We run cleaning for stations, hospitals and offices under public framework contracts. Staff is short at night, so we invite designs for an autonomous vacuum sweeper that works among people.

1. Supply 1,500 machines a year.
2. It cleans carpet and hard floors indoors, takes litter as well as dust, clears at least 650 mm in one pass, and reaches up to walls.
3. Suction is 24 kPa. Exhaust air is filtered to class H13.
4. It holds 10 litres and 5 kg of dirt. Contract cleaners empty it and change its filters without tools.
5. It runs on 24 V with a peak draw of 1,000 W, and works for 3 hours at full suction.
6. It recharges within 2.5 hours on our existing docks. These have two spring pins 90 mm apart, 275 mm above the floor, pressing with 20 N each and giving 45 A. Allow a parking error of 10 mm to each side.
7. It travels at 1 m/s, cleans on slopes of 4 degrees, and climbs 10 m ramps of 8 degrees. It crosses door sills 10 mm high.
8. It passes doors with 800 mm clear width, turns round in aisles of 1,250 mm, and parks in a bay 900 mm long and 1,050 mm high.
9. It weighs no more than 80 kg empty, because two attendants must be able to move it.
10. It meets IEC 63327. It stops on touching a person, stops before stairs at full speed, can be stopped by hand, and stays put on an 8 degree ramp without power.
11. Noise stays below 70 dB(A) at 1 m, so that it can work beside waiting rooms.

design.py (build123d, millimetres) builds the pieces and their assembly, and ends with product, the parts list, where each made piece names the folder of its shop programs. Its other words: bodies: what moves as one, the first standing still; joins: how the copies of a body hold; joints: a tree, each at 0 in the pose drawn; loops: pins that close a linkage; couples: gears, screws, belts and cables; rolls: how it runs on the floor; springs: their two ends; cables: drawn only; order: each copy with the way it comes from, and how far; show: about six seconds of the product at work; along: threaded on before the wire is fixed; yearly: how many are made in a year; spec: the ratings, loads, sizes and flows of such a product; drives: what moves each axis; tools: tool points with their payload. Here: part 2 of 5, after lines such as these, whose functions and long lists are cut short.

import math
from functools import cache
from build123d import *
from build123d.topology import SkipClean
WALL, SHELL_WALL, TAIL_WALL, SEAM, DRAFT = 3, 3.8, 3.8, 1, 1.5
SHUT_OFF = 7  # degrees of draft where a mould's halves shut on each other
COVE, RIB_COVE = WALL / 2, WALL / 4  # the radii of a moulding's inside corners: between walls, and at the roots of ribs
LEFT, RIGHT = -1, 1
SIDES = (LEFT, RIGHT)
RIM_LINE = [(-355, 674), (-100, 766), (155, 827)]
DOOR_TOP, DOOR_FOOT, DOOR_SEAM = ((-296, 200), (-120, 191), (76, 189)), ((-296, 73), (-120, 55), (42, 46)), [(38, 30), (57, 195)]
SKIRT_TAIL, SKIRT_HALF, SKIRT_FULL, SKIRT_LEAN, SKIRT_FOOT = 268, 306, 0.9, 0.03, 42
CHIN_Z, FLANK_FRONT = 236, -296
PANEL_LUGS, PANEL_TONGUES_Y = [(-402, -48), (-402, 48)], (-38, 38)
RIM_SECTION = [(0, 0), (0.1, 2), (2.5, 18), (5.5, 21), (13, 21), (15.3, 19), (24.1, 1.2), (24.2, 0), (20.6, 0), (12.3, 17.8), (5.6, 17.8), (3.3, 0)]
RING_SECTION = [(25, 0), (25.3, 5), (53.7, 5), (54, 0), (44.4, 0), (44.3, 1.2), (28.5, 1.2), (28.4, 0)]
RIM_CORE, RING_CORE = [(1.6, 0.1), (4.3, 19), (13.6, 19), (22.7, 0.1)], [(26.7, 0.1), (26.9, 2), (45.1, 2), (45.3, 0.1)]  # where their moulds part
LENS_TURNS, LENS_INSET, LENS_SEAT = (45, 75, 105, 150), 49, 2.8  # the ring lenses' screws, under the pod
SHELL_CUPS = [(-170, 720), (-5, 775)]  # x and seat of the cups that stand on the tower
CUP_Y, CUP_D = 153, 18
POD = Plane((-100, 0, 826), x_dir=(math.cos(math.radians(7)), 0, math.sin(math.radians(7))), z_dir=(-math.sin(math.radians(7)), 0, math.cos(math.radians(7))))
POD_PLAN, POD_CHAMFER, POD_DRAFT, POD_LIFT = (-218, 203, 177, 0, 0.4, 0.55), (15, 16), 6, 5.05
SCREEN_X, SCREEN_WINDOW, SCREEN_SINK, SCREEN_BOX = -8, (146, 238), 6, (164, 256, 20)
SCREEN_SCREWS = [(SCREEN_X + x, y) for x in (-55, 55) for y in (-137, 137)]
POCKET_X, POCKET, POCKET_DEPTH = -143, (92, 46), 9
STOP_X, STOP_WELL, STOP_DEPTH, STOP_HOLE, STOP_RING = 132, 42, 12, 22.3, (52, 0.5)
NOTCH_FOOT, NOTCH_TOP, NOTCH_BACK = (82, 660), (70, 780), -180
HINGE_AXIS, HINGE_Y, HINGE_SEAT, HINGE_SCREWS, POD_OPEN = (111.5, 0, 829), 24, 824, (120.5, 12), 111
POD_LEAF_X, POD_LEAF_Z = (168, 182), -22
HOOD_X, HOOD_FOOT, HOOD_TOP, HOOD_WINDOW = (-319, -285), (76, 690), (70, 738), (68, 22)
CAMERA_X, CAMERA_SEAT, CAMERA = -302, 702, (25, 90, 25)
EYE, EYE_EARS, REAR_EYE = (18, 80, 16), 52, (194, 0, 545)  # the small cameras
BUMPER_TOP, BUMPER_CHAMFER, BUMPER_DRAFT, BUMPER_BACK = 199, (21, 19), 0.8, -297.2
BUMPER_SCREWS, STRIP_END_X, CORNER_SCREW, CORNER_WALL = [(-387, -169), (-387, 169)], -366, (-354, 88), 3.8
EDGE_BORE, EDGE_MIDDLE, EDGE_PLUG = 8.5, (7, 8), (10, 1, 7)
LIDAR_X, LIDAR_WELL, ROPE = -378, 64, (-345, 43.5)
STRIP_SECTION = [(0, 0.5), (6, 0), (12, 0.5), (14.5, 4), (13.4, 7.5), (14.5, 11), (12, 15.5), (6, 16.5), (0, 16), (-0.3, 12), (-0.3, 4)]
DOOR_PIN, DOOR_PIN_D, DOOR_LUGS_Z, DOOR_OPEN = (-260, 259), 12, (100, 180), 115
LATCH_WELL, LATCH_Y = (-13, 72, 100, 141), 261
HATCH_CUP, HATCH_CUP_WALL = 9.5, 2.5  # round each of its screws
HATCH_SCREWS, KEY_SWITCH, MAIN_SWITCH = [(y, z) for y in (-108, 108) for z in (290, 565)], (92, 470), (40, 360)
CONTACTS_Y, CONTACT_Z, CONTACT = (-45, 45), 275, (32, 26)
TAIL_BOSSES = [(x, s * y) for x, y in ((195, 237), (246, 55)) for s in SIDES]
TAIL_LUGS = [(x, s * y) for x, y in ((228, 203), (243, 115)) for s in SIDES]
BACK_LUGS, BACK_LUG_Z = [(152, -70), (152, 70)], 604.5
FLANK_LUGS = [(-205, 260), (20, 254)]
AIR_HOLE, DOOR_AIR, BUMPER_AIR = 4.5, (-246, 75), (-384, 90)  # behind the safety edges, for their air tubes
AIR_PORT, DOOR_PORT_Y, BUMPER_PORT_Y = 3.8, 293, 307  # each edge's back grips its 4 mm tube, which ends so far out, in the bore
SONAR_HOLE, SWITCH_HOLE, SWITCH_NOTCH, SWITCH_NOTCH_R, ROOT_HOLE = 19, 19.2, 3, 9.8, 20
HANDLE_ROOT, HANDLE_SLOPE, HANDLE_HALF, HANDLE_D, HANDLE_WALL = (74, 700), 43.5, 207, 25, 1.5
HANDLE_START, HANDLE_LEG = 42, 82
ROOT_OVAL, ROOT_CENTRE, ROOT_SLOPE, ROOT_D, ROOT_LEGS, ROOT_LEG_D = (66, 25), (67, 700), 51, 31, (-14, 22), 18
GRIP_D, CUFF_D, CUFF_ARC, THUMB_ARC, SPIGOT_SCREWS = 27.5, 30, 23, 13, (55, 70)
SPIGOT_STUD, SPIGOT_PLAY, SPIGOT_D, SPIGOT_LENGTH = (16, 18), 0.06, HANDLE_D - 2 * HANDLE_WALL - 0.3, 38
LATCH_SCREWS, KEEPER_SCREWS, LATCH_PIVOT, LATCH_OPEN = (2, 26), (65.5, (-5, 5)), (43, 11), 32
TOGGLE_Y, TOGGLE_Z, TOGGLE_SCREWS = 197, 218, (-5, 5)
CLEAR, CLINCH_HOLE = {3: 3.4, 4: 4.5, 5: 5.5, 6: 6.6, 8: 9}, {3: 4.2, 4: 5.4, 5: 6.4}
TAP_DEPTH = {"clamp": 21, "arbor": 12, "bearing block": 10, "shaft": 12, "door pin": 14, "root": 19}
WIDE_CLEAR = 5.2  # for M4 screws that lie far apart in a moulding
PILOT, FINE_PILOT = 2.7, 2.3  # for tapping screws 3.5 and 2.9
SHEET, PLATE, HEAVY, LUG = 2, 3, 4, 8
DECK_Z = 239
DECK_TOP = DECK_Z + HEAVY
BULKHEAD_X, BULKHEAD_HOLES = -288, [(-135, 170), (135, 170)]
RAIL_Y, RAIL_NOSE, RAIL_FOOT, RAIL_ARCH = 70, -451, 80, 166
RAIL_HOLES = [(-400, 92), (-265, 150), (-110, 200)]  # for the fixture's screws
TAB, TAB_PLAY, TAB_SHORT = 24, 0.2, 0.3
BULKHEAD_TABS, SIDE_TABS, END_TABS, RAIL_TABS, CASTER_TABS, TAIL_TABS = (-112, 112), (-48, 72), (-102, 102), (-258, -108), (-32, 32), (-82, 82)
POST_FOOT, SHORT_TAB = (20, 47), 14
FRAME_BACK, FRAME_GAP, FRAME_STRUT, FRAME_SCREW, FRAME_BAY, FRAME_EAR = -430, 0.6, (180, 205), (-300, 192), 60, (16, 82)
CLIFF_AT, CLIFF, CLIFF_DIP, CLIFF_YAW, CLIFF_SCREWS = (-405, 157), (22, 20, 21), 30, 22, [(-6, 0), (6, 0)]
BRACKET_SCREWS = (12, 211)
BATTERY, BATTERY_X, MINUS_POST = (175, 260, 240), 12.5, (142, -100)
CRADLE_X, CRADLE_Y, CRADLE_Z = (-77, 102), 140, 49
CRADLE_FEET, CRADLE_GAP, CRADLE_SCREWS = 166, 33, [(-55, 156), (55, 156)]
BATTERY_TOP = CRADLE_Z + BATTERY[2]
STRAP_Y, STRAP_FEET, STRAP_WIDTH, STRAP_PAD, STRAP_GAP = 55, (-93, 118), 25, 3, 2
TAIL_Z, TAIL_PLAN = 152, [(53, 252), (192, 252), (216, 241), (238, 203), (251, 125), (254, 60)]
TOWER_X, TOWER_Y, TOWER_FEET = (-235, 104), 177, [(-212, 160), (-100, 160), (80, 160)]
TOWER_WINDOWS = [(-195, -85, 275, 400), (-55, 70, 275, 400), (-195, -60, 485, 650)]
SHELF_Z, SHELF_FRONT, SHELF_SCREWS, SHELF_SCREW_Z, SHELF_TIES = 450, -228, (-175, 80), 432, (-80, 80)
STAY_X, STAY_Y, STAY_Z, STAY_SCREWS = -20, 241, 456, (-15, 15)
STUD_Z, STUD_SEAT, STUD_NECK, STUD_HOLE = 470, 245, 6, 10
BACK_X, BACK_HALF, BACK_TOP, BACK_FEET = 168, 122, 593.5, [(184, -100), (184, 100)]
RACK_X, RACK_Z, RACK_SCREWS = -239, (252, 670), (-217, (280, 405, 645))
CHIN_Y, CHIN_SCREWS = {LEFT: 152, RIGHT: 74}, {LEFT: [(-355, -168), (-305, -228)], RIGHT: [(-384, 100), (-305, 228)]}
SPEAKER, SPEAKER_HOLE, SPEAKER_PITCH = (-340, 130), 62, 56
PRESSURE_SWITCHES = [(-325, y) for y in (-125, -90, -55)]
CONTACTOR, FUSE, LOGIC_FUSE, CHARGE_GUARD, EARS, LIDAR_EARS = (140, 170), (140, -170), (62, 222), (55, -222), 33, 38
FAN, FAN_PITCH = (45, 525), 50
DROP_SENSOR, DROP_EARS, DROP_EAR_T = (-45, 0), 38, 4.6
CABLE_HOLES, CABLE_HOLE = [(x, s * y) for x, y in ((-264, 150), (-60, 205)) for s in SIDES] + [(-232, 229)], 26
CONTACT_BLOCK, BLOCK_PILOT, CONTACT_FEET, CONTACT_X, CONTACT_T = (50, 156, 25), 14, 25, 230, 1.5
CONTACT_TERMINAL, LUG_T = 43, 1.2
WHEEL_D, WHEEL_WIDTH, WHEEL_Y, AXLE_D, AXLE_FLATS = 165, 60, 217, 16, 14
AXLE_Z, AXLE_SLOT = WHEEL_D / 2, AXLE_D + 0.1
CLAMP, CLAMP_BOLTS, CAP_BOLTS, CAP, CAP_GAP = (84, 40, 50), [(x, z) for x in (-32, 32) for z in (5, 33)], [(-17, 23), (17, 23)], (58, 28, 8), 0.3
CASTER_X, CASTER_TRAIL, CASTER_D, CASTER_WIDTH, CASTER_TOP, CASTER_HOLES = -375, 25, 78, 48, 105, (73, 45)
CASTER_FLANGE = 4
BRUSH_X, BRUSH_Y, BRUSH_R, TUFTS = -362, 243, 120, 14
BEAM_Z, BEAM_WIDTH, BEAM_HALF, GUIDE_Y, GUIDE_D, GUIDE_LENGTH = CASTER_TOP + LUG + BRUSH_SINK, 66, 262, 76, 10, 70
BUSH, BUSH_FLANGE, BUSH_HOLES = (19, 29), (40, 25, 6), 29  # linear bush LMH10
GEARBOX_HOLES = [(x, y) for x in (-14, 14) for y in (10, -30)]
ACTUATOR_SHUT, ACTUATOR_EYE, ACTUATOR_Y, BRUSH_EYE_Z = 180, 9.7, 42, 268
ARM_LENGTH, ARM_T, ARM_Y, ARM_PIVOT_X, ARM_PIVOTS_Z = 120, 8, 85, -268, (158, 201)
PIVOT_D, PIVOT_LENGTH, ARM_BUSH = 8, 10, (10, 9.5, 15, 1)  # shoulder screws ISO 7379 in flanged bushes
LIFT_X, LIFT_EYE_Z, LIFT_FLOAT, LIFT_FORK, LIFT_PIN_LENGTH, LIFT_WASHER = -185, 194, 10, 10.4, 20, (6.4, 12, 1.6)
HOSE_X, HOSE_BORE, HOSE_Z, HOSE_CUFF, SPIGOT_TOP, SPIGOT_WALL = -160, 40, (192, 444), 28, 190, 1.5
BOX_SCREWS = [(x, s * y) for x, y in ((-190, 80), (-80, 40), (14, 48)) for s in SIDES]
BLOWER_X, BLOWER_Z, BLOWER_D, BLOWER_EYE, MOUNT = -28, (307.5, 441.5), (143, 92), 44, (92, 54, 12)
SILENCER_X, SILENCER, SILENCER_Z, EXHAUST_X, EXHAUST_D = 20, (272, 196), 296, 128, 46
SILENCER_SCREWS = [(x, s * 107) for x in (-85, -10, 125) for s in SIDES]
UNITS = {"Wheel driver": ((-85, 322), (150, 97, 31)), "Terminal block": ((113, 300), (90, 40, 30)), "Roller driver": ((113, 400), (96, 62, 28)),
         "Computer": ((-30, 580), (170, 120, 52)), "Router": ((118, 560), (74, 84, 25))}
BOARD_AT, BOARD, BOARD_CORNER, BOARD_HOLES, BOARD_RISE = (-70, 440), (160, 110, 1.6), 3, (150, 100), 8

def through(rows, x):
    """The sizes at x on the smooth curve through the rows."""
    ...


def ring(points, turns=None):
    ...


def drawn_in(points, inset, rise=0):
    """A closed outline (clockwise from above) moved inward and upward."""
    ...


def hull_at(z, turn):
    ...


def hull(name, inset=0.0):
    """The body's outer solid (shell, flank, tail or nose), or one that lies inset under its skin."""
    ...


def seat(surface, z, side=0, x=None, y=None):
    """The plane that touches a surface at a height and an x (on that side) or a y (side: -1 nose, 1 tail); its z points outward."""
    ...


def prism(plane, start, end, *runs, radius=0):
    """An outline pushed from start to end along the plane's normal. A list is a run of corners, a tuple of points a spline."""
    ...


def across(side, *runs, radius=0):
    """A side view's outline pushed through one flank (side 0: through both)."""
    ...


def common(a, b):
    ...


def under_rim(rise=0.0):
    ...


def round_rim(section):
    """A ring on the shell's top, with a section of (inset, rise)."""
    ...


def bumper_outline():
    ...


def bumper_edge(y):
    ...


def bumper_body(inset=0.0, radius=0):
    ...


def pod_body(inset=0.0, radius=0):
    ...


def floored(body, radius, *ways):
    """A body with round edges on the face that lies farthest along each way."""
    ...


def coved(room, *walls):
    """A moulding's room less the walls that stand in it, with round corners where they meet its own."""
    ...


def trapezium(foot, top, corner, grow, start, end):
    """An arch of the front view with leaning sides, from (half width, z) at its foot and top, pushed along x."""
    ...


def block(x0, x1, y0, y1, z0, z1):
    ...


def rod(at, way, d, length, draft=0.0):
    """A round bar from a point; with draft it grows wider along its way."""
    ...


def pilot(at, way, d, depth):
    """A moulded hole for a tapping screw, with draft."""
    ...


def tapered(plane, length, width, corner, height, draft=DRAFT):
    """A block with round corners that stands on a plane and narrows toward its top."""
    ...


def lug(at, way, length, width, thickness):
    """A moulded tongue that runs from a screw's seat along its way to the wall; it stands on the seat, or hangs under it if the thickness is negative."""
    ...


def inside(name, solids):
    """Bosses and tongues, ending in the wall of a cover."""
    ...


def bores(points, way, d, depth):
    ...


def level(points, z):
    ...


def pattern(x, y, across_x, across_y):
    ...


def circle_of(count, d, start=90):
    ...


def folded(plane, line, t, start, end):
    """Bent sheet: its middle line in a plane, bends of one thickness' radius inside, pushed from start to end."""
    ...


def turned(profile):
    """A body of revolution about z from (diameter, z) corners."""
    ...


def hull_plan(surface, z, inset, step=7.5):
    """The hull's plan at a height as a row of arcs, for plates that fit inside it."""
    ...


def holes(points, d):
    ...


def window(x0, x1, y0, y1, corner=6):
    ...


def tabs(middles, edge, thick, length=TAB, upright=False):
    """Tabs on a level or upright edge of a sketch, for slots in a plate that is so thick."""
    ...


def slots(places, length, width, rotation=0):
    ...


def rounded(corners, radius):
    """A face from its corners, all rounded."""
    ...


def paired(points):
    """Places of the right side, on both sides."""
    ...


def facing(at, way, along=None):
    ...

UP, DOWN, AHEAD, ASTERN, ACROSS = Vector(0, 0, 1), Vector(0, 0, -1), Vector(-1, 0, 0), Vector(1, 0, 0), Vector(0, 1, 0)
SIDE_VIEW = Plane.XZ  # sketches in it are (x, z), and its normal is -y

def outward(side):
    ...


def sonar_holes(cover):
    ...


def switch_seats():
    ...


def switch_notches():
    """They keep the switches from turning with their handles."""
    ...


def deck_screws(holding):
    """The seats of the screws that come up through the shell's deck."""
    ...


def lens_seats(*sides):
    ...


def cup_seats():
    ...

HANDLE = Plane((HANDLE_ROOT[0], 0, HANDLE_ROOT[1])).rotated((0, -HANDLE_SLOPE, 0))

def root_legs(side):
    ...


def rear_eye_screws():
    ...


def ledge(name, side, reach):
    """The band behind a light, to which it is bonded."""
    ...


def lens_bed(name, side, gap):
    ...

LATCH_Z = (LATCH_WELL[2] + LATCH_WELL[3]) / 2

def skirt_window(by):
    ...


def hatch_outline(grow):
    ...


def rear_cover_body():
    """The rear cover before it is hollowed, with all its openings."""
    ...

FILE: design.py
def rear_cover_fittings():
    """The ledges of the tail lenses, two lugs and four bosses."""
    step = ledge("tail", LEFT, block(92, 138, -340, 340, 500, 600)).cut(lens_bed("tail", LEFT, SEAM / 2 + 0.2))
    lugs = [lug(p + UP * (BACK_LUG_Z - BACK_TOP), ASTERN, 45, 18, 2.4).fuse(rod(p, UP, 7, BACK_LUG_Z - BACK_TOP + 0.5, 0.6)).cut(pilot(p, UP, PILOT, 12)) for p in level(BACK_LUGS, BACK_TOP)]
    bosses = [rod(p, UP, 6.2, 60, 0.6).cut(common(pilot(p, UP, PILOT, 32), hull("tail", WALL))) for p in level(TAIL_BOSSES, TAIL_Z + PLATE)]
    return [step, step.mirror(SIDE_VIEW), *inside("tail", lugs + bosses)]


def make_rear_cover(drilled=True):
    with BuildPart() as cover:
        add(rear_cover_body())
        add(hull("tail", TAIL_WALL), mode=Mode.SUBTRACT)
        add(rear_cover_fittings())
        if drilled:
            add(sonar_holes("rear"), mode=Mode.SUBTRACT)
    return cover.part


def tail_lug_way(p):
    return Vector(1, p.Y / 220, 0).normalized()


def make_rear_bumper():
    seats = level(TAIL_LUGS, TAIL_Z)
    with BuildPart() as bumper:
        add(common(hull("tail"), skirt_window(-SEAM / 2)))
        add([hull("tail", WALL), block(0, 320, -340, 340, 0, SKIRT_FOOT)], mode=Mode.SUBTRACT)
        add(inside("tail", [lug(p, tail_lug_way(p), 60, 18, -2.6) for p in seats]))
        add(bores(seats, DOWN, WIDE_CLEAR, 4), mode=Mode.SUBTRACT)
    return bumper.part


def hatch_seats():
    return [Vector(BACK_X, y, z) for y, z in HATCH_SCREWS]


def hatch_cups(depth=0.0):
    """The cups in which the hatch's screws sit: their hollows at depth 0, their outsides at depth 1."""
    return [floored(rod(p + ASTERN * WALL * (1 - depth), ASTERN, HATCH_CUP + 2 * HATCH_CUP_WALL * depth, 80, 1), HATCH_CUP_WALL * (1 + depth) / 2, AHEAD) for p in hatch_seats()]


def make_rear_hatch(drilled=True):
    with BuildPart() as hatch:
        add(common(hull("tail"), hatch_outline(-SEAM / 2)))
        add(coved(hull("tail", WALL), *hatch_cups(1), *[rod(p, ASTERN, 6.5, 30, 1) for p in rear_eye_screws()]), mode=Mode.SUBTRACT)
        add(hatch_cups() + bores(hatch_seats(), ASTERN, WIDE_CLEAR, WALL) + bores(rear_eye_screws(), ASTERN, FINE_PILOT, 8.5), mode=Mode.SUBTRACT)
        with BuildSketch(Plane.YZ.offset(190)):
            with Locations((0, REAR_EYE[2])):
                SlotOverall(60, 14)
            with Locations([(y, CONTACT_Z) for y in CONTACTS_Y]):
                RectangleRounded(CONTACT[0] + 2, CONTACT[1] + 2, 1)
        extrude(amount=60, mode=Mode.SUBTRACT)
        if drilled:
            for seats, d in ((switch_notches(), SWITCH_NOTCH), (switch_seats(), SWITCH_HOLE)):
                add([rod(p.origin + p.z_dir * 2, -p.z_dir, d, 8) for p in seats], mode=Mode.SUBTRACT)
    return hatch.part


def below_bumper(rise=0.0):
    return prism(Plane.YZ, -500, -200, tuple((y, bumper_edge(y) + rise) for y in range(-340, 341, 20)), [(340, 0), (-340, 0)])


@cache
def corner_seat(side):
    """Where a screw meets the bumper's side, at the end of the safety edge; z points outward."""
    x, z = CORNER_SCREW
    wall = ring(drawn_in(bumper_outline(), (z - BUMPER_TOP + BUMPER_CHAMFER[1]) * math.tan(math.radians(BUMPER_DRAFT)), z))
    t = min((k / 4000 for k in range(2000, 4000)), key=lambda t: abs((wall @ t).X - x))
    p, along = wall @ t, wall % t
    return Plane((p.X, side * p.Y, z), x_dir=(along.X, side * along.Y, 0), z_dir=(-along.Y, side * along.X, math.tan(math.radians(BUMPER_DRAFT))))


def behind_bumper():
    return across(0, [(BUMPER_BACK - 2.2, 0), (BUMPER_BACK, 210), (BUMPER_BACK, 240), (0, 240), (0, 0)])


def make_front_bumper(drilled=True):
    """Its top is open behind the lidar and the rope, so that it slides off forward."""
    with BuildPart() as bumper:
        add(bumper_body())
        add(bumper_body(WALL, 2 * COVE), mode=Mode.SUBTRACT)
        add([corner_seat(s).offset(-CORNER_WALL).location * block(-8.5, 8.5, s * 20, -s * 92, 0, 1.8) for s in SIDES])  # flats for the frame's ears
        add([below_bumper(), behind_bumper()], mode=Mode.SUBTRACT)
        with BuildSketch(Plane.XY.offset(BUMPER_TOP)):
            with Locations((LIDAR_X / 2, 0)):
                SlotCenterToCenter(-LIDAR_X, LIDAR_WELL)
            with Locations((ROPE[0] / 2, ROPE[1] - 8)):
                SlotCenterToCenter(-ROPE[0], 32)
            with Locations(BUMPER_SCREWS):
                Circle(2.25)
        extrude(amount=-WALL, mode=Mode.SUBTRACT)
        if drilled:
            add(rod((BUMPER_AIR[0], -280, BUMPER_AIR[1]), -ACROSS, AIR_HOLE, 30), mode=Mode.SUBTRACT)
            add([rod(p.origin + p.z_dir, -p.z_dir, CLEAR[4], CORNER_WALL + 2) for p in map(corner_seat, SIDES)], mode=Mode.SUBTRACT)
    return bumper.part


def strip(path):
    """A hollow rubber safety edge along a path of (point, outward direction)."""
    bore = [(EDGE_MIDDLE[0] + u, EDGE_MIDDLE[1] + v) for u, v in circle_of(6, EDGE_BORE)]
    with BuildPart() as edge:
        add(Solid.make_loft([ring([p + out * u + UP * v for u, v in STRIP_SECTION]) for p, out in path]))
        add(Solid.make_loft([ring([p + out * u + UP * v for u, v in bore]) for p, out in path[1:-1]]), mode=Mode.SUBTRACT)
    return edge.part


def air_port(at, side, y):
    """The way from a safety edge's bore to its air tube."""
    return rod((at[0], side * y, at[1]), outward(-side), AIR_PORT, 12)


def make_front_strip():
    wall = drawn_in(bumper_outline(), -1.9)
    with BuildPart() as edge:
        add(strip([(p + UP * bumper_edge(p.Y), (p - q).normalized()) for p, q in zip(wall, drawn_in(wall, 1)) if p.X < STRIP_END_X + 6]))
        add(air_port(BUMPER_AIR, LEFT, BUMPER_PORT_Y), mode=Mode.SUBTRACT)
    return edge.part


@cache
def side_strip_path(side):
    seats = [seat(hull_at, through(DOOR_FOOT, x)[0] + 8, side, x=x) for x in (-279, *range(-267, 34, 20))]  # its plug swings clear of the bumper
    return [(p.origin + p.z_dir * 0.45 - UP * 8, Vector(p.z_dir.X, p.z_dir.Y, 0).normalized()) for p in seats]


def edge_end(side):
    """The front end of a side's safety edge; z points out of it."""
    p, out = side_strip_path(side)[0]
    return Plane(p + out * EDGE_MIDDLE[0] + UP * EDGE_MIDDLE[1], z_dir=UP.cross(out) * side)


def make_edge_plug():
    head, high, stem = EDGE_PLUG
    with BuildPart() as plug:
        add(turned([(0, -stem), (EDGE_BORE - 1, -stem), (EDGE_BORE, 1 - stem), (EDGE_BORE, 0), (head, 0), (head, high - 0.5), (head - 1, high), (0, high)]))
    return plug.part


def make_side_strip(side):
    end = edge_end(side)
    with BuildPart() as edge:
        add(strip(side_strip_path(side)))
        add(rod(end.origin + end.z_dir, -end.z_dir, EDGE_BORE - 0.3, EDGE_PLUG[2] + 2), mode=Mode.SUBTRACT)
        add(air_port(DOOR_AIR, side, DOOR_PORT_Y), mode=Mode.SUBTRACT)
    return edge.part


def make_rim():
    seats = deck_screws("rim")
    with BuildPart() as rim:
        add(round_rim(RIM_SECTION))
        ribs = [tapered(Plane(p + UP * 30, x_dir=Vector(p.X - RIM_LINE[1][0], p.Y, 0)), 36, 3.6, 0, -30, 0.6).fuse(rod(p, UP, 6.4, 30, 0.6)) for p in seats]
        add([common(rib, round_rim(RIM_CORE)) for rib in ribs])
        add([pilot(p, UP, PILOT, 23) for p in seats], mode=Mode.SUBTRACT)
    return rim.part


@cache
def make_ring_lens(side):
    """Half of the light ring, from the camera's hood to the hinges."""
    if side == RIGHT:
        return mirror(make_ring_lens(LEFT), SIDE_VIEW)
    with BuildPart() as lens:
        add(common(round_rim(RING_SECTION), block(-400, 200, side * (HINGE_Y + 20), side * 300, 600, 900)))
        add(block(HOOD_X[0] - 40, -270, -78, 78, 600, 800), mode=Mode.SUBTRACT)
        add([rod(p + UP * LENS_SEAT, UP, 6.2, 5, 1) for p in lens_seats(side)] + [rod(p + DOWN * 3, UP, 3.8, 7) for p in lens_seats(side)], mode=Mode.SUBTRACT)
    return lens.part


def make_ring_leds():
    with BuildPart() as leds:
        add(round_rim([(38, 0.03), (38, 1.1), (42, 1.1), (42, 0.03)]))
        add(block(HOOD_X[0] - 40, HOOD_X[1], -80, 80, 600, 800), mode=Mode.SUBTRACT)
    return leds.part


def in_pod(solid):
    return solid.moved(POD.location.inverse())


def pod_wells(grow=0.0):
    """The sunken places in the pod's top: screen, upward camera and stop button."""
    screen = tapered(Plane((SCREEN_X, 0, -SCREEN_SINK)), SCREEN_WINDOW[0] + 2.8 * grow, SCREEN_WINDOW[1] + 2.8 * grow, 2 + grow, SCREEN_SINK + 1, -45)
    pocket = tapered(Plane((POCKET_X, 0, -POCKET_DEPTH - grow)), POCKET[1] - 14 + grow, POCKET[0] - 14 + grow, 12, POCKET_DEPTH + grow + 1, -38)
    stop = rod((STOP_X, 0, -STOP_DEPTH - grow), UP, STOP_WELL - 2 + 2 * grow, STOP_DEPTH + grow + 1, 4)
    return [screen, floored(pocket, COVE + grow, DOWN), floored(stop, COVE + grow, DOWN)]


POD_EYE_Z = -POCKET_DEPTH - WALL - 0.5


def pod_bosses(holding):
    return {"screen": level(SCREEN_SCREWS, -14), "camera": level([(POCKET_X, s * EYE_EARS) for s in SIDES], POD_EYE_Z),
            "hinge": level([(x, s * HINGE_Y) for s in SIDES for x in POD_LEAF_X], POD_LEAF_Z)}[holding]


def pod_rooms():
    """The pod's hollow and the camera's notch; the notch's cheeks and back wall stand between them."""
    plane, cheek, hollow = Plane((NOTCH_BACK - 40, 0, 1)), NOTCH_FOOT[0] + 1, pod_body(WALL, 2 * COVE)
    behind, notch = tapered(plane, 84.4, 2 * cheek + 6.4, 8, -141, 0.5), tapered(plane, 77, 2 * cheek - 1, 5, -141, -0.5)
    return [coved(hollow, behind, *pod_wells(WALL)), coved(hollow, block(-300, 300, -300, 300, -140, 1).cut(notch))]

def make_pod():
    bosses = [p for holding in ("screen", "camera", "hinge") for p in pod_bosses(holding)]
    with BuildPart() as pod:
        add(pod_body())
        add(pod_rooms() + [tapered(Plane((205, s * HINGE_Y, -160)), 30, 24, 0, 160 + POD_LEAF_Z + 0.5, 0.5) for s in SIDES], mode=Mode.SUBTRACT)
        add([rod(p, UP, 6, -p.Z - 1.5, 0.6) for p in bosses])
        add(pod_wells(), mode=Mode.SUBTRACT)
        add([pilot(p, UP, FINE_PILOT, -p.Z - 2.2) for p in bosses] + [rod((STOP_X, 0, 0), DOWN, STOP_HOLE, 20), tapered(Plane((POCKET_X, 0, -15)), 16, 60, 6, 8, 0)], mode=Mode.SUBTRACT)
        add([in_pod(trapezium(NOTCH_FOOT, NOTCH_TOP, 24, 0, -400, -289)), in_pod(under_rim(POD_LIFT))], mode=Mode.SUBTRACT)
    return pod.part


def hood_body(inset=0.0):
    x0, x1 = HOOD_X[0] + inset, HOOD_X[1] - inset
    return common(trapezium(HOOD_FOOT, HOOD_TOP, 20, -inset, x0 - 2, x1 + 2), across(0, [(x0 - 0.6, 660), (x0 + 1, 750), (x1 - 1, 750), (x1 + 0.6, 660)]))


def hood_window():
    with BuildSketch(Plane.YZ.offset(HOOD_X[0] - 40)) as slot:
        with Locations((0, CAMERA_SEAT + CAMERA[2] / 2)):
            SlotOverall(*HOOD_WINDOW)
    return slot.sketch


def hood_slot(grow=0.0):
    """The way out for the camera's cable."""
    return tapered(Plane((HOOD_X[1], 0, 680)), 22, 30 + 2 * grow, 0, 40 + grow, SHUT_OFF)


def make_camera_hood():
    with BuildPart() as hood:
        add(hood_body())
        add(floored(hood_body(2.5).solid(), COVE, AHEAD, ASTERN), mode=Mode.SUBTRACT)
        add([common(rod(p, UP, 7, 60, 0.6), hood_body(1)) for p in deck_screws("hood")])
        add([under_rim(0.04), hood_slot()] + [pilot(p, UP, PILOT, 35) for p in deck_screws("hood")], mode=Mode.SUBTRACT)
        extrude(hood_window(), 46, mode=Mode.SUBTRACT)
    return hood.part


def make_handle():
    with BuildPart() as handle:
        with BuildLine() as path:
            leg = Line((HANDLE_START, -HANDLE_HALF), (HANDLE_LEG, -HANDLE_HALF))
            JernArc(leg @ 1, leg % 1, HANDLE_HALF, 180)
            Line((HANDLE_LEG, HANDLE_HALF), (HANDLE_START, HANDLE_HALF))
        with BuildSketch(Plane(leg @ 0, z_dir=ASTERN)):
            Circle(HANDLE_D / 2)
            Circle(HANDLE_D / 2 - HANDLE_WALL, mode=Mode.SUBTRACT)
        sweep(path=path.line)
        add(bores([(u, s * HANDLE_HALF, 0) for s in SIDES for u in SPIGOT_SCREWS], UP, CLEAR[5], HANDLE_D), mode=Mode.SUBTRACT)
    return handle.part


def make_grip():
    """A sleeve with a cuff at each end; the left cuff has a thumb rest."""
    centre = Axis((HANDLE_LEG, 0, 0), UP)
    start = Plane((HANDLE_LEG, -HANDLE_HALF, 0), z_dir=ASTERN)
    arc = lambda d, first, angle: Solid.revolve(Face(Wire.make_circle(d / 2, start)), angle, centre).rotate(centre, first)
    with BuildPart() as grip:
        add([arc(CUFF_D, 0, CUFF_ARC), arc(GRIP_D, CUFF_ARC, 180 - 2 * CUFF_ARC), arc(CUFF_D, 180 - CUFF_ARC, CUFF_ARC)])
        add(tapered(Plane(start.origin, x_dir=ASTERN, z_dir=ACROSS), 28, 17, 8, CUFF_D / 2 + 8, 6).rotate(centre, THUMB_ARC))
        add(arc(HANDLE_D, 0, 180), mode=Mode.SUBTRACT)
    return grip.part


def make_handle_spigot():
    """Its stud is bonded into the root with retaining compound; the tube slips over it."""
    d, length = SPIGOT_STUD[0] - SPIGOT_PLAY, SPIGOT_STUD[1]
    with BuildPart() as spigot:
        add(turned([(0, -length), (d - 1.6, -length), (d, 0.8 - length), (d, 0), (SPIGOT_D, 0), (SPIGOT_D, SPIGOT_LENGTH - 1), (SPIGOT_D - 2, SPIGOT_LENGTH), (0, SPIGOT_LENGTH)]))
        add(bores([(-15, 0, u - HANDLE_START) for u in SPIGOT_SCREWS], ASTERN, 5, 30), mode=Mode.SUBTRACT)
    return spigot.part


def root_mouth(side):
    return HANDLE.from_local_coords((HANDLE_START, side * HANDLE_HALF, 0))


@cache
def make_handle_root(side, drilled=True):
    """An oval pad with the socket of the handle; two legs reach through the shell to the tower."""
    if side == RIGHT:
        return mirror(make_handle_root(LEFT, drilled), SIDE_VIEW)
    with BuildPart() as root:
        with BuildSketch(SIDE_VIEW.offset(-side * 150)):
            with Locations(ROOT_CENTRE):
                Ellipse(*ROOT_OVAL, rotation=ROOT_SLOPE)
        extrude(amount=-side * 120)
        add(hull("shell", -4), mode=Mode.INTERSECT)
        with BuildSketch(Plane(root_mouth(side), x_dir=outward(-side), z_dir=-HANDLE.x_dir)):
            Circle(ROOT_D / 2)
            Rectangle(30, ROOT_D, align=(Align.MIN, Align.CENTER))
        extrude(amount=88)
        add(hull("shell", -0.3), mode=Mode.SUBTRACT)
        add([rod(p, outward(side), ROOT_LEG_D, HANDLE_HALF - TOWER_Y + 8 * (k == 0)) for k, p in enumerate(root_legs(side))])
        if drilled:
            add(bores(root_legs(side), outward(side), 8, TAP_DEPTH["root"]) + [rod(root_mouth(side), -HANDLE.x_dir, SPIGOT_STUD[0], SPIGOT_STUD[1] + 3)], mode=Mode.SUBTRACT)
    return root.part


# ---------------------------------------------------------------- chassis and tower


def ear_screws(at, pitch=EARS):
    return [(at[0], at[1] + s * pitch) for s in SIDES]


def switchgear_screws():
    """Contactor and main fuse stand across the plate, logic fuse and charge guard along it."""
    return ear_screws(CONTACTOR) + ear_screws(FUSE) + [(x + s * EARS, y) for x, y in (LOGIC_FUSE, CHARGE_GUARD) for s in SIDES]


def lidar_screws():
    return ear_screws((LIDAR_X, 0), LIDAR_EARS)


def speaker_screws():
    return pattern(*SPEAKER, SPEAKER_PITCH, SPEAKER_PITCH)


def strap_screws():
    return paired([(x, STRAP_Y) for x in STRAP_FEET])


def guide_places():
    return paired([(BRUSH_X, GUIDE_Y)])


POSTS = [Pos(ROPE[0], ROPE[1] + ACTUATOR_EYE / 2 + LUG), Pos(LIFT_X, ACTUATOR_Y + PIVOT_LENGTH / 2) * Rot(0, 0, 180)]


def make_main_plate():
    with BuildPart() as plate:
        with BuildSketch(Plane.XY.offset(DECK_Z)):
            add(hull_plan(hull_at, DECK_TOP, 6.5))
            window(*CRADLE_X, -BATTERY[1] / 2 - 2, BATTERY[1] / 2 + 2, 3)
            window(LIFT_X - 18, HOSE_X + 30, -30, ACTUATOR_Y + 20)
            slots([(BULKHEAD_X + PLATE / 2, y) for y in BULKHEAD_TABS] + [(x, y) for x in (CRADLE_X[0] - PLATE / 2, CRADLE_X[1] + PLATE / 2) for y in END_TABS], PLATE, TAB)
            slots(paired([(x, CRADLE_Y - HEAVY / 2) for x in SIDE_TABS] + [(x, RAIL_Y - HEAVY / 2) for x in RAIL_TABS]), TAB, HEAVY)
            slots([tuple((place * Pos(sum(POST_FOOT) / 2, -LUG / 2)).position)[:2] for place in POSTS], SHORT_TAB, LUG)
            holes([(EXHAUST_X + 1, 0)], EXHAUST_D + 1)
            holes([(LIDAR_X, 0)], 58)
            holes([SPEAKER], SPEAKER_HOLE)
            holes(CABLE_HOLES, CABLE_HOLE)
            holes(guide_places() + [ROPE], 11)
            holes(paired([DOOR_PIN]), CLEAR[6])
            holes(PANEL_LUGS + paired(FLANK_LUGS) + CHIN_SCREWS[LEFT] + CHIN_SCREWS[RIGHT] + PRESSURE_SWITCHES + [MINUS_POST], 4)
            holes(speaker_screws() + lidar_screws() + switchgear_screws(), 4)
            holes(paired(TOWER_FEET) + strap_screws() + BACK_FEET, CLINCH_HOLE[5])
        extrude(amount=HEAVY)
    return plate.part


def bracket_screws():
    return [(y + k * BRACKET_SCREWS[0], BRACKET_SCREWS[1]) for _, y in BUMPER_SCREWS for k in (-1, 1)]


def toggle_screws():
    return [(s * TOGGLE_Y, TOGGLE_Z + z) for s in SIDES for z in TOGGLE_SCREWS]


def make_bulkhead():
    half = [(226, CASTER_TOP - 3), (226, 203), (248, 203), (248, DECK_Z)]
    with BuildPart() as bulkhead:
        with BuildSketch(Plane.YZ.offset(BULKHEAD_X)):
            add(rounded(half + [(-y, z) for y, z in half[::-1]], 2))
            tabs(BULKHEAD_TABS, DECK_Z, HEAVY)
            slots([(s * (ARM_Y - LUG / 2), sum(ARM_PIVOTS_Z) / 2) for s in SIDES], LUG, TAB)
            slots([(y, CASTER_TOP + LUG / 2) for y in CASTER_TABS], TAB, LUG)
            holes(BULKHEAD_HOLES, CABLE_HOLE)
            holes(bracket_screws(), CLINCH_HOLE[5])
            holes(toggle_screws(), 3)
        extrude(amount=PLATE)
    return bulkhead.part


def clamp_screws(side):
    return [Vector(x, side * (CRADLE_Y - HEAVY), AXLE_Z + z) for x, z in CLAMP_BOLTS]


@cache
def make_cradle_side(side):
    """It carries a wheel; the battery's floor is screwed under its two feet."""
    if side == RIGHT:
        return mirror(make_cradle_side(LEFT), SIDE_VIEW)
    y, z, knee = side * (CRADLE_Y - HEAVY / 2), CRADLE_Z + HEAVY / 2, CRADLE_Z + 3 * HEAVY
    with BuildPart() as wall:
        add(block(*CRADLE_X, side * CRADLE_Y, side * (CRADLE_Y - HEAVY), knee, DECK_Z))
        with BuildSketch(SIDE_VIEW.offset(CRADLE_Y)):
            tabs(SIDE_TABS, DECK_Z, HEAVY)
        extrude(amount=-HEAVY)
        for ends in ((CRADLE_X[0], -CRADLE_GAP), (CRADLE_GAP, CRADLE_X[1])):
            add(folded(Plane.YZ, [(y, knee), (y, z), (side * CRADLE_FEET, z)], HEAVY, *ends))
        add(bores(clamp_screws(side), outward(side), CLEAR[8], HEAVY) + bores(level(paired(CRADLE_SCREWS), CRADLE_Z), UP, CLINCH_HOLE[5], HEAVY), mode=Mode.SUBTRACT)
    return wall.part


def make_battery_floor():
    """The battery comes out downward on it."""
    (front, rear), waist = CRADLE_X, CRADLE_Y + 4
    half = [(front, CRADLE_FEET), (-CRADLE_GAP, CRADLE_FEET), (-CRADLE_GAP, waist), (CRADLE_GAP, waist), (CRADLE_GAP, CRADLE_FEET), (rear, CRADLE_FEET)]
    with BuildPart() as floor:
        with BuildSketch(Plane.XY.offset(CRADLE_Z)):
            add(rounded(half + [(x, -y) for x, y in half[::-1]], 4))
            holes(paired(CRADLE_SCREWS), CLEAR[5])
            holes(ear_screws(DROP_SENSOR, DROP_EARS), 3)
        extrude(amount=-HEAVY)
    return floor.part


def make_cradle_end():
    with BuildPart() as end:
        with BuildSketch(Plane.YZ):
            add(rounded([(-CRADLE_Y, CRADLE_Z), (CRADLE_Y, CRADLE_Z), (CRADLE_Y, DECK_Z), (-CRADLE_Y, DECK_Z)], 3))
            tabs(END_TABS, DECK_Z, HEAVY)
            slots([(y, TAIL_Z + PLATE / 2) for y in TAIL_TABS], TAB, PLATE)
            window(-100, 100, 85, TAIL_Z - 17, 12)
        extrude(amount=PLATE)
    return end.part


def caster_screws():
    return pattern(CASTER_X, 0, *CASTER_HOLES)


def make_rail():
    """It carries the caster bracket, arches over the roller deck and ends on the cradle; the bumper's frame bears on the step in its nose."""
    knee, rear, step = BULKHEAD_X + PLATE, CRADLE_X[0] - PLATE, CASTER_TOP - PLATE - TAB_PLAY
    with BuildPart() as rail:
        with BuildSketch(SIDE_VIEW):
            add(rounded([(RAIL_NOSE, RAIL_FOOT), (-266, RAIL_FOOT), (-262, 110), (-208, RAIL_ARCH), (rear, RAIL_ARCH), (rear, DECK_Z), (knee, DECK_Z), (knee, CASTER_TOP - 4.5), (BULKHEAD_X - 1, CASTER_TOP - 4.5),
                         (BULKHEAD_X - 5, CASTER_TOP), (FRAME_BACK + 0.5, CASTER_TOP), (FRAME_BACK + 0.5, step - 0.8), (RAIL_NOSE, step - 2)], 1))
            tabs(RAIL_TABS, DECK_Z, HEAVY)
            holes(RAIL_HOLES, CLEAR[6])
        extrude(amount=HEAVY)
    return rail.part


def make_caster_bracket():
    """Its two arms carry the bumper's frame; a driver reaches the front panel's screws through it."""
    arm = 2 * FRAME_SCREW[0] - BULKHEAD_X
    half = [(CASTER_X - 50, GUIDE_Y), (BRUSH_X - 16, GUIDE_Y + 16), (arm, GUIDE_Y + 16), (arm, FRAME_STRUT[1]), (BULKHEAD_X, FRAME_STRUT[1])]
    with BuildPart() as bracket:
        with BuildSketch(Plane.XY.offset(CASTER_TOP)):
            add(rounded(half + [(x, -y) for x, y in half[::-1]], 4))
            tabs(CASTER_TABS, BULKHEAD_X, PLATE, upright=True)
            holes(caster_screws() + guide_places(), 8)
            holes(paired([FRAME_SCREW]), 6)
            holes(PANEL_LUGS, 12)
        extrude(amount=LUG)
    return bracket.part


def cliff_place(side):
    """A cliff sensor's face on the frame; it looks along x."""
    return Pos(CLIFF_AT[0], side * CLIFF_AT[1], CASTER_TOP - PLATE) * Rot(0, 0, 180 - side * CLIFF_YAW)


def make_bumper_frame():
    """It backs the bumper's wall from corner to corner, and leads a knock into the rails and the caster bracket."""
    (wide, foot), (inner, outer), z = FRAME_EAR, FRAME_STRUT, CASTER_TOP - PLATE / 2
    lean = math.tan(math.radians(BUMPER_DRAFT))
    flare = (BUMPER_TOP - BUMPER_CHAMFER[1] - CASTER_TOP) * lean
    wall = [p for p in drawn_in(bumper_outline(), WALL + FRAME_GAP - flare)[60:] if p.X < CORNER_SCREW[0] - wide]
    wall = [Vector(wall[0].X, 0)] + wall[1:len(wall) - 1 + len(wall) % 2]
    ear = corner_seat(RIGHT).offset(-CORNER_WALL)
    root = [ear.from_local_coords((u, 0, -2.5 * PLATE)) for u in (-wide / 2 - 4, wide / 2 + 4)]
    bay = [(BRUSH_X, BRUSH_Y + FRAME_BAY / 2), (BRUSH_X - FRAME_BAY / 2, BRUSH_Y), (BRUSH_X, BRUSH_Y - FRAME_BAY / 2)]
    with BuildPart() as frame:
        with BuildSketch(Plane.XY.offset(CASTER_TOP)):
            with BuildLine():
                for k in range(0, len(wall) - 1, 2):
                    ThreePointArc(wall[k:k + 3])
                Polyline(wall[-1], *((p.X, p.Y) for p in root), (root[1].X, bay[0][1]), bay[0])
                ThreePointArc(bay)
                Polyline(bay[2], (BULKHEAD_X - 1, outer), (BULKHEAD_X - 1, inner), (CLIFF_AT[0] + 25, inner), (CLIFF_AT[0] + 13, CLIFF_AT[1] - 12), (FRAME_BACK, RAIL_Y + 10), (FRAME_BACK, 0), wall[0])
            make_face()
            mirror(about=Plane.XZ)
            holes(paired([FRAME_SCREW]), CLEAR[6])
            holes([(cliff_place(s) * Pos(*at)).position for s in SIDES for at in CLIFF_SCREWS], CLEAR[3])
        extrude(amount=-PLATE)
        for p in (corner_seat(s).offset(-CORNER_WALL) for s in SIDES):
            out = Vector(p.z_dir.X, p.z_dir.Y)
            section = Plane((p.origin.X, p.origin.Y, 0), x_dir=out, z_dir=out.cross(UP))
            add(folded(section, [(-3 * PLATE, z), *(((p.origin.Z - h) * lean - PLATE / 2, h) for h in (z, foot))], PLATE, -wide / 2, wide / 2))
            add(rod(p.origin + p.z_dir, -p.z_dir, 4, PLATE + 2), mode=Mode.SUBTRACT)
    return frame.part


def keeper_screws(side):
    return [Vector(KEEPER_SCREWS[0], side * LATCH_Y, LATCH_Z + z) for z in KEEPER_SCREWS[1]]


def make_tail_plate():
    """It carries the rear cover and bumper; its two ears carry the doors' keepers."""
    front, edge = TAIL_PLAN[0]
    half = [(CRADLE_X[1] + PLATE, CRADLE_Y + 0.3), (front, CRADLE_Y + 0.3)] + TAIL_PLAN
    with BuildPart() as plate:
        with BuildSketch(Plane.XY.offset(TAIL_Z)):
            Polygon(*[(x, -y) for x, y in half], *half[::-1], align=None)
            tabs(TAIL_TABS, CRADLE_X[1] + PLATE, PLATE, upright=True)
            window(EXHAUST_X - 8, 215, -105, 105, 15)
            holes(paired([(140, 190)]), 60)
            holes(TAIL_BOSSES, 3.9)
            holes(TAIL_LUGS, CLINCH_HOLE[4])
        extrude(amount=PLATE)
        for side in SIDES:
            y, z = side * (LATCH_Y - PLATE / 2), TAIL_Z + PLATE / 2
            add(folded(Plane.YZ, [(side * edge, z), (y, z), (y, LATCH_WELL[2] - 10)], PLATE, front, front + 36))
            add(bores(keeper_screws(side), outward(-side), 3, PLATE), mode=Mode.SUBTRACT)
    return plate.part


def make_pivot_lug():
    back, (low, high) = BULKHEAD_X + PLATE, ARM_PIVOTS_Z
    with BuildPart() as plate:
        with BuildSketch(SIDE_VIEW):
            add(rounded([(back, low - 20), (ARM_PIVOT_X + 11, low - 9), (ARM_PIVOT_X + 11, high + 9), (back, high + 20)], 2))
            tabs([(low + high) / 2], back, PLATE, upright=True)
            holes([(ARM_PIVOT_X, z) for z in ARM_PIVOTS_Z], 6)
        extrude(amount=LUG)
    return plate.part


def make_post(pin_z, thread):
    """A gallows from which an actuator hangs, in front of its upright."""
    front, rear = POST_FOOT
    with BuildPart() as post:
        with BuildSketch(SIDE_VIEW):
            add(rounded([(front, DECK_TOP), (rear, DECK_TOP), (rear - 5, pin_z + 14), (-13, pin_z + 14), (-13, pin_z - 12), (front, pin_z - 12)], 2))
            tabs([(front + rear) / 2], DECK_TOP, HEAVY, SHORT_TAB)
            holes([(0, pin_z)], thread)
        extrude(amount=LUG)
    return post.part


def make_bumper_bracket():
    x, z = BULKHEAD_X - HEAVY / 2, BUMPER_TOP - WALL - HEAVY / 2
    (offset, screw_z), screw_x = BRACKET_SCREWS, BUMPER_SCREWS[0][0]
    with BuildPart() as bracket:
        add(folded(SIDE_VIEW, [(screw_x - 11, z), (x, z), (x, screw_z + 11)], HEAVY, -20, 20))
        add(bores([(BULKHEAD_X, k * offset, screw_z) for k in (-1, 1)], AHEAD, CLEAR[5], HEAVY) + [rod((screw_x, 0, z - 3), UP, 4, 6)], mode=Mode.SUBTRACT)
    return bracket.part


def make_chin(side):
    """An orange plate under the main plate, over the lidar's slot."""
    with BuildPart() as chin:
        with BuildSketch(Plane.XY.offset(DECK_Z - SHEET)):
            add(hull_plan(hull_at, DECK_Z, 4.5))
            with Locations((FLANK_FRONT - 100, side * (CHIN_Y[side] + 100))):
                Rectangle(200, 200, mode=Mode.INTERSECT)
            holes(CHIN_SCREWS[side], CLEAR[4])
            if side == RIGHT:
                holes([SPEAKER], SPEAKER_HOLE)
                holes(speaker_screws(), CLEAR[5])
        extrude(amount=SHEET)
    return chin.part


def make_strap():
    (front, rear), half = STRAP_FEET, BATTERY[0] / 2 + 3.5
    low, high = DECK_TOP + SHEET / 2, BATTERY_TOP + STRAP_GAP + SHEET / 2
    line = [(front - 9, low), (BATTERY_X - half, low), (BATTERY_X - half, high), (BATTERY_X + half, high), (BATTERY_X + half, low), (rear + 9, low)]
    with BuildPart() as strap:
        add(folded(SIDE_VIEW, line, SHEET, -STRAP_WIDTH / 2, STRAP_WIDTH / 2))
        add(bores(level([(front, 0), (rear, 0)], DECK_TOP), UP, CLEAR[5], SHEET), mode=Mode.SUBTRACT)
    return strap.part


def make_battery_pad():
    """Foam under a strap, squeezed by a third."""
    with BuildPart() as pad:
        with BuildSketch():
            RectangleRounded(BATTERY[0] - 15, STRAP_WIDTH, 3)
        extrude(amount=STRAP_PAD)
    return pad.part


def fan_screws():
    return pattern(*FAN, FAN_PITCH, FAN_PITCH)


def stay_screws():
    return [(STAY_X + x, SHELF_SCREW_Z) for x in STAY_SCREWS]


@cache
def make_tower_side(side):
    if side == RIGHT:
        return mirror(make_tower_side(LEFT), SIDE_VIEW)
    (front, rear), y, tab = TOWER_X, side * (TOWER_Y - SHEET / 2), 16
    (x0, z0), (x1, z1) = [(x, z - 8) for x, z in SHELL_CUPS]
    with BuildPart() as wall:
        with BuildSketch(SIDE_VIEW.offset(TOWER_Y - SHEET)):
            Polygon((front, DECK_TOP + 8), (rear, DECK_TOP + 8), (rear, 716), (86, 738), (x1 + tab, z1), (x1 - tab, z1), (x0 + tab, z0), (x0 - tab, z0), (front, RACK_Z[1]), align=None)
            for sizes in TOWER_WINDOWS:
                window(*sizes, 15)
            holes([FAN], 56)
            holes([(x, SHELF_SCREW_Z) for x in SHELF_SCREWS] + stay_screws(), CLEAR[4])
            holes([(p.X, p.Z) for p in root_legs(side)], CLEAR[8])
            holes([(RACK_SCREWS[0], z) for z in RACK_SCREWS[1]] + fan_screws(), CLINCH_HOLE[4])
        extrude(amount=SHEET)
        add(folded(Plane.YZ, [(side * 150, DECK_TOP + SHEET / 2), (y, DECK_TOP + SHEET / 2), (y, DECK_TOP + 8)], SHEET, front, rear))
        for x, z in SHELL_CUPS:
            add(folded(Plane.YZ, [(y, z - 8), (y, z - SHEET / 2), (side * (CUP_Y - 11), z - SHEET / 2)], SHEET, x - tab, x + tab))
        add(bores(level(paired(TOWER_FEET), DECK_TOP), UP, CLEAR[5], SHEET) + bores(cup_seats(), DOWN, CLINCH_HOLE[5], SHEET), mode=Mode.SUBTRACT)
    return wall.part


def shelf_ties():
    return [Vector(BACK_X, y, SHELF_SCREW_Z) for y in SHELF_TIES]


def make_shelf():
    y, z, low, x = TOWER_Y - SHEET - PLATE / 2, SHELF_Z - PLATE / 2, SHELF_SCREW_Z - 9, BACK_X - SHEET - PLATE / 2
    with BuildPart() as shelf:
        add(folded(Plane.YZ, [(-y, low), (-y, z), (y, z), (y, low)], PLATE, SHELF_FRONT, TOWER_X[1]))
        add(folded(SIDE_VIEW, [(TOWER_X[1], z), (x, z), (x, low)], PLATE, -BACK_HALF, BACK_HALF))
        with BuildSketch(Plane.XY.offset(SHELF_Z)):
            for places, d in (([(HOSE_X, 0)], HOSE_BORE + 14), ([(BLOWER_X, 0)], MOUNT[0] + 2), (paired([(-110, 147), (65, 147)]), CABLE_HOLE), (BOX_SCREWS, WIDE_CLEAR), (SILENCER_SCREWS, 3)):
                with Locations(places):
                    Circle(d / 2)
        extrude(amount=-PLATE, mode=Mode.SUBTRACT)
        flanks = [(x, -TOWER_Y, SHELF_SCREW_Z) for x in SHELF_SCREWS] + [(x, -TOWER_Y, z) for x, z in stay_screws()]
        add(bores(flanks, ACROSS, CLINCH_HOLE[4], 2 * TOWER_Y) + bores(shelf_ties(), AHEAD, CLINCH_HOLE[4], SHEET + PLATE), mode=Mode.SUBTRACT)
    return shelf.part


def make_stay():
    """It reaches from the tower to a side panel, whose stud snaps into its grommet."""
    y, z, end = TOWER_Y + SHEET / 2, STAY_Z - SHEET / 2, STAY_Y - SHEET / 2
    with BuildPart() as stay:
        add(folded(Plane.YZ, [(y, SHELF_SCREW_Z - 9), (y, z), (end, z), (end, STUD_Z + 11)], SHEET, -24, 24))
        add(bores([(x, TOWER_Y, SHELF_SCREW_Z) for x in STAY_SCREWS], ACROSS, CLEAR[4], SHEET) + [rod((0, STAY_Y, STUD_Z), -ACROSS, STUD_HOLE, SHEET)], mode=Mode.SUBTRACT)
    return stay.part


def block_screws():
    return [Vector(BACK_X, y, CONTACT_Z) for y in CONTACTS_Y]


def make_back_plate():
    x, top, foot = BACK_X - SHEET / 2, BACK_TOP - SHEET / 2, DECK_TOP + SHEET / 2
    with BuildPart() as plate:
        add(folded(SIDE_VIEW, [(BACK_LUGS[0][0] - 11, top), (x, top), (x, foot), (BACK_FEET[0][0] + 11, foot)], SHEET, -BACK_HALF, BACK_HALF))
        with BuildSketch(Plane.YZ.offset(BACK_X)):
            with Locations((0, 355), (0, 520)):
                RectangleRounded(180, 105, 15)
        extrude(amount=-SHEET, mode=Mode.SUBTRACT)
        add(bores(hatch_seats(), AHEAD, CLINCH_HOLE[4], SHEET) + bores(shelf_ties(), AHEAD, CLEAR[4], SHEET) + bores(block_screws(), AHEAD, 3.9, SHEET), mode=Mode.SUBTRACT)
        add(bores(level(BACK_LUGS, BACK_TOP), DOWN, CLEAR[4], SHEET) + bores(level(BACK_FEET, DECK_TOP), UP, CLEAR[5], SHEET), mode=Mode.SUBTRACT)
    return plate.part


def unit_screws():
    return [Vector(RACK_X, y + k * (size[0] / 2 + 5), z) for (y, z), size in UNITS.values() for k in (-1, 1)]


def board_screws():
    return [Vector(RACK_X, y, z) for y, z in pattern(*BOARD_AT, *BOARD_HOLES)]


def make_rack():
    x, y, back = RACK_X + SHEET / 2, TOWER_Y + SHEET / 2, RACK_SCREWS[0] + 10
    with BuildPart() as rack:
        add(folded(Plane.XY, [(back, -y), (x, -y), (x, y), (back, y)], SHEET, *RACK_Z))
        add(bores(unit_screws(), ASTERN, CLINCH_HOLE[4], SHEET) + bores(board_screws(), ASTERN, CLINCH_HOLE[3], SHEET), mode=Mode.SUBTRACT)
        add(bores([(RACK_SCREWS[0], -200, z) for z in RACK_SCREWS[1]], ACROSS, CLEAR[4], 400), mode=Mode.SUBTRACT)
    return rack.part


def contact_screws():
    return [Vector(BACK_X + CONTACT_BLOCK[0], y + k * CONTACT_FEET, CONTACT_Z) for y in CONTACTS_Y for k in (-1, 1)]

def make_contact_block():
    with BuildPart() as insulator:
        with Locations((BACK_X, 0, CONTACT_Z)):
            Box(*CONTACT_BLOCK, align=(Align.MIN, Align.CENTER, Align.CENTER))
        add(bores(block_screws(), ASTERN, PILOT, BLOCK_PILOT) + bores(contact_screws(), AHEAD, PILOT, BLOCK_PILOT), mode=Mode.SUBTRACT)
    return insulator.part


def contact_place(side):
    return Pos(BACK_X + CONTACT_BLOCK[0], side * CONTACTS_Y[1], CONTACT_Z) * Rot(180 * (side == LEFT), 0, 0)


def terminal_place(side):
    """The back of a charge contact at its terminal screw; z points inward, x outward."""
    return contact_place(side) * facing((0, CONTACT_TERMINAL, 0), AHEAD, ACROSS)


def make_contact():
    """A copper hat that the dock's spring pin meets. Its outer foot stands past the block, so that the lead's lug is bolted to it metal on metal."""
    foot, top, half = CONTACT_T / 2, CONTACT_X - BACK_X - CONTACT_BLOCK[0] - CONTACT_T / 2, (CONTACT[0] - CONTACT_T) / 2
    line = [(foot, -CONTACT_FEET - 6), (foot, -half), (top, -half), (top, half), (foot, half), (foot, CONTACT_TERMINAL + 8)]
    with BuildPart() as contact:
        add(folded(Plane.XY, line, CONTACT_T, -CONTACT[1] / 2, CONTACT[1] / 2))
        add(bores([(0, k * CONTACT_FEET, 0) for k in (-1, 1)], ASTERN, 3.9, CONTACT_T) + [rod((0, CONTACT_TERMINAL, 0), ASTERN, CLEAR[5], CONTACT_T)], mode=Mode.SUBTRACT)
    return contact.part


def make_cable_lug():
    with BuildPart() as ring_lug:
        with BuildSketch():
            Circle(5)
            Rectangle(12, 6, align=(Align.MIN, Align.CENTER))
            holes([(0, 0)], 5.3)
        extrude(amount=LUG_T)
        add(rod((11, 0, 3.5), ASTERN, 7, 11))
    return ring_lug.part


CLIP, CLIP_GROOVE, DOOR_WASHER = (10, 20, 1.2), 1.3, (6.4, 17, 3)  # E-clip DIN 6799 10, washer DIN 6340 M6
DOOR_CLIPS_Z, DOOR_PIN_FOOT, DOOR_PIN_TOP = (DOOR_LUGS_Z[0] - 1.35, DOOR_LUGS_Z[0] + 4.2), DOOR_LUGS_Z[0] - 6, DECK_Z - DOOR_WASHER[2]


def make_door_pin():
    grooves = [corner for z in DOOR_CLIPS_Z for corner in ((DOOR_PIN_D, z), (CLIP[0], z), (CLIP[0], z + CLIP_GROOVE), (DOOR_PIN_D, z + CLIP_GROOVE))]
    with BuildPart() as pin:
        add(turned([(0, DOOR_PIN_FOOT), (DOOR_PIN_D - 2, DOOR_PIN_FOOT), (DOOR_PIN_D, DOOR_PIN_FOOT + 1), *grooves, (DOOR_PIN_D, DOOR_PIN_TOP), (0, DOOR_PIN_TOP)]))
        add(rod((0, 0, DOOR_PIN_TOP), DOWN, 6, TAP_DEPTH["door pin"]), mode=Mode.SUBTRACT)
    return pin.part


# ---------------------------------------------------------------- running gear


def make_axle_block():
    with BuildPart() as clamp:
        with Locations((0, 0, CAP_GAP - AXLE_FLATS / 2)):
            Box(*CLAMP, align=(Align.CENTER, Align.MIN, Align.MIN))
        Box(AXLE_SLOT, 2 * CLAMP[1], AXLE_FLATS, mode=Mode.SUBTRACT)
        add(bores([(x, 0, z) for x, z in CLAMP_BOLTS], ACROSS, 8, TAP_DEPTH["clamp"]) + bores(level(CAP_BOLTS, CAP_GAP - AXLE_FLATS / 2), UP, 8, TAP_DEPTH["clamp"]), mode=Mode.SUBTRACT)
    return clamp.part


def make_axle_cap():
    with BuildPart() as cap:
        with BuildSketch(Plane.XY.offset(-AXLE_FLATS / 2)):
            with Locations((0, CAP_BOLTS[0][1])):
                RectangleRounded(*CAP[:2], 5)
            holes(CAP_BOLTS, CLEAR[8])
        extrude(amount=-CAP[2])
    return cap.part


def make_hub_stator():
    collar = CRADLE_Y + CLAMP[1] - WHEEL_Y
    with BuildPart() as stator:
        add(turned([(0, collar - 34), (AXLE_D - 1, collar - 34), (AXLE_D, collar - 33.5), (AXLE_D, collar), (26, collar), (26, -30.5), (AXLE_D, -30.5), (AXLE_D, -4), (84, -4), (84, -15),
                    (120, -15), (120, 15), (84, 15), (84, 4), (AXLE_D, 4), (AXLE_D, 24), (0, 24)]))
        add([block(-9, 9, s * AXLE_FLATS / 2, s * 9, collar - 35, collar) for s in SIDES], mode=Mode.SUBTRACT)
    return stator.part


def make_hub_rotor():
    half = WHEEL_WIDTH / 2
    with BuildPart() as rotor:
        add(turned([(AXLE_D + 0.1, -half), (44, -half), (52, 3 - half), (116, 3 - half), (120, -half), (142, -half), (142, half), (120, half), (116, half - 3), (52, half - 3), (44, half), (0, half),
                    (0, 24.2), (AXLE_D + 0.1, 24.2), (AXLE_D + 0.1, 4.2), (40, 4.2), (40, 20), (121, 20), (121, -20), (40, -20), (40, -4.2), (AXLE_D + 0.1, -4.2)]))
        add(bores(level(circle_of(8, 131), half), DOWN, 6, 1.5), mode=Mode.SUBTRACT)
    return rotor.part


def make_wheel_brake():
    """Inside the hub, on the stator's web: magnet, springs and pressure plate."""
    with BuildPart() as magnet:
        add(turned([(44, 4), (80, 4), (80, 17), (44, 17)]))
    return magnet.part


def make_brake_disc():
    """The lining on the hub's outer cover; the brake is drawn lifted."""
    with BuildPart() as disc:
        add(turned([(54, 17.2), (80, 17.2), (80, 20), (54, 20)]))
    return disc.part


def make_tyre():
    half = WHEEL_WIDTH / 2
    with BuildPart() as tyre:
        add(turned([(142, -half), (WHEEL_D, -half), (WHEEL_D, half), (142, half)]))
        fillet([e for e in tyre.edges().filter_by(GeomType.CIRCLE) if e.radius > WHEEL_D / 2 - 1], 7)
        add([turned([(WHEEL_D - 4, z - 1.2), (WHEEL_D + 2, z - 1.2), (WHEEL_D + 2, z + 1.2), (WHEEL_D - 4, z + 1.2)]) for z in (-15, -5, 5, 15)], mode=Mode.SUBTRACT)
    return tyre.part


def make_caster_plate():
    with BuildPart() as plate:
        with BuildSketch(Plane.XY.offset(CASTER_TOP)):
            RectangleRounded(CASTER_HOLES[0] + 19, CASTER_HOLES[1] + 19, 8)
            holes(pattern(0, 0, *CASTER_HOLES), CLEAR[8])
        extrude(amount=-CASTER_FLANGE)
        add(turned([(0, 84), (22, 84), (22, 86.9), (12, 86.9), (12, 96.1), (60, 96.1), (60, CASTER_TOP), (0, CASTER_TOP)]))
    return plate.part


def make_caster_fork():
    inner, axle = CASTER_WIDTH / 2 + 0.3, Vector(CASTER_TRAIL, 0, CASTER_D / 2)
    with BuildPart() as fork:
        add([turned([(12.1, 87), (62, 87), (62, 96), (12.1, 96)])])
        for side in SIDES:
            add(prism(SIDE_VIEW, side * inner, side * (inner + 3), [(-20, 90), (26, 90), (axle.X + 13, axle.Z - 11), (axle.X - 9, axle.Z - 11)], radius=5))
            with BuildSketch(Plane(axle + outward(side) * (inner + 3), z_dir=outward(side))):
                RegularPolygon(7.5, 6)
            extrude(amount=6)
        add(rod(axle - ACROSS * (inner + 12), ACROSS, 8, 2 * inner + 21))
    return fork.part


def make_caster_wheel():
    half = CASTER_WIDTH / 2
    with BuildPart() as wheel:
        add(turned([(8.1, -half), (22, -half), (26, 4 - half), (52, 4 - half), (56, 1 - half), (CASTER_D, 1 - half), (CASTER_D, half - 1), (56, half - 1), (52, half - 4), (26, half - 4), (22, half), (8.1, half)]))
        fillet([e for e in wheel.edges().filter_by(GeomType.CIRCLE) if e.radius > CASTER_D / 2 - 1], 6)
    return wheel.part


def sided(at, side):
    """A place on the right as it is, on the left turned half round."""
    return Pos(*at) * Rot(0, 0, 180 * (side == LEFT))


def gearbox_screws():
    return paired([(BRUSH_X + x, BRUSH_Y + y) for x, y in GEARBOX_HOLES])


def bush_screws():
    return [p for at in guide_places() for p in ear_screws(at, BUSH_HOLES / 2)]


def make_brush_beam():
    """It carries both side brushes and slides on two guide pins."""
    half, z = (BEAM_WIDTH - HEAVY) / 2, BEAM_Z + HEAVY / 2
    with BuildPart() as beam:
        add(folded(SIDE_VIEW, [(BRUSH_X - half, z + 19), (BRUSH_X - half, z), (BRUSH_X + half, z), (BRUSH_X + half, z + 19)], HEAVY, -BEAM_HALF, BEAM_HALF))
        for places, d in ((gearbox_screws(), CLEAR[4]), (bush_screws(), 4), (guide_places() + paired([(BRUSH_X, BRUSH_Y)]), GUIDE_D + 2), ([ROPE], 4)):
            add(bores(level(places, BEAM_Z), UP, d, HEAVY), mode=Mode.SUBTRACT)
    return beam.part


def make_linear_bush():
    with BuildPart() as bush:
        with BuildSketch():
            Circle(BUSH_FLANGE[0] / 2)
            Rectangle(BUSH_FLANGE[1], BUSH_FLANGE[0] + 1, mode=Mode.INTERSECT)
            holes(ear_screws((0, 0), BUSH_HOLES / 2), CLEAR[4])
        extrude(amount=BUSH_FLANGE[2])
        Cylinder(BUSH[0] / 2, BUSH[1], align=(Align.CENTER, Align.CENTER, Align.MIN))
        Hole(GUIDE_D / 2 + 0.02)
    return bush.part
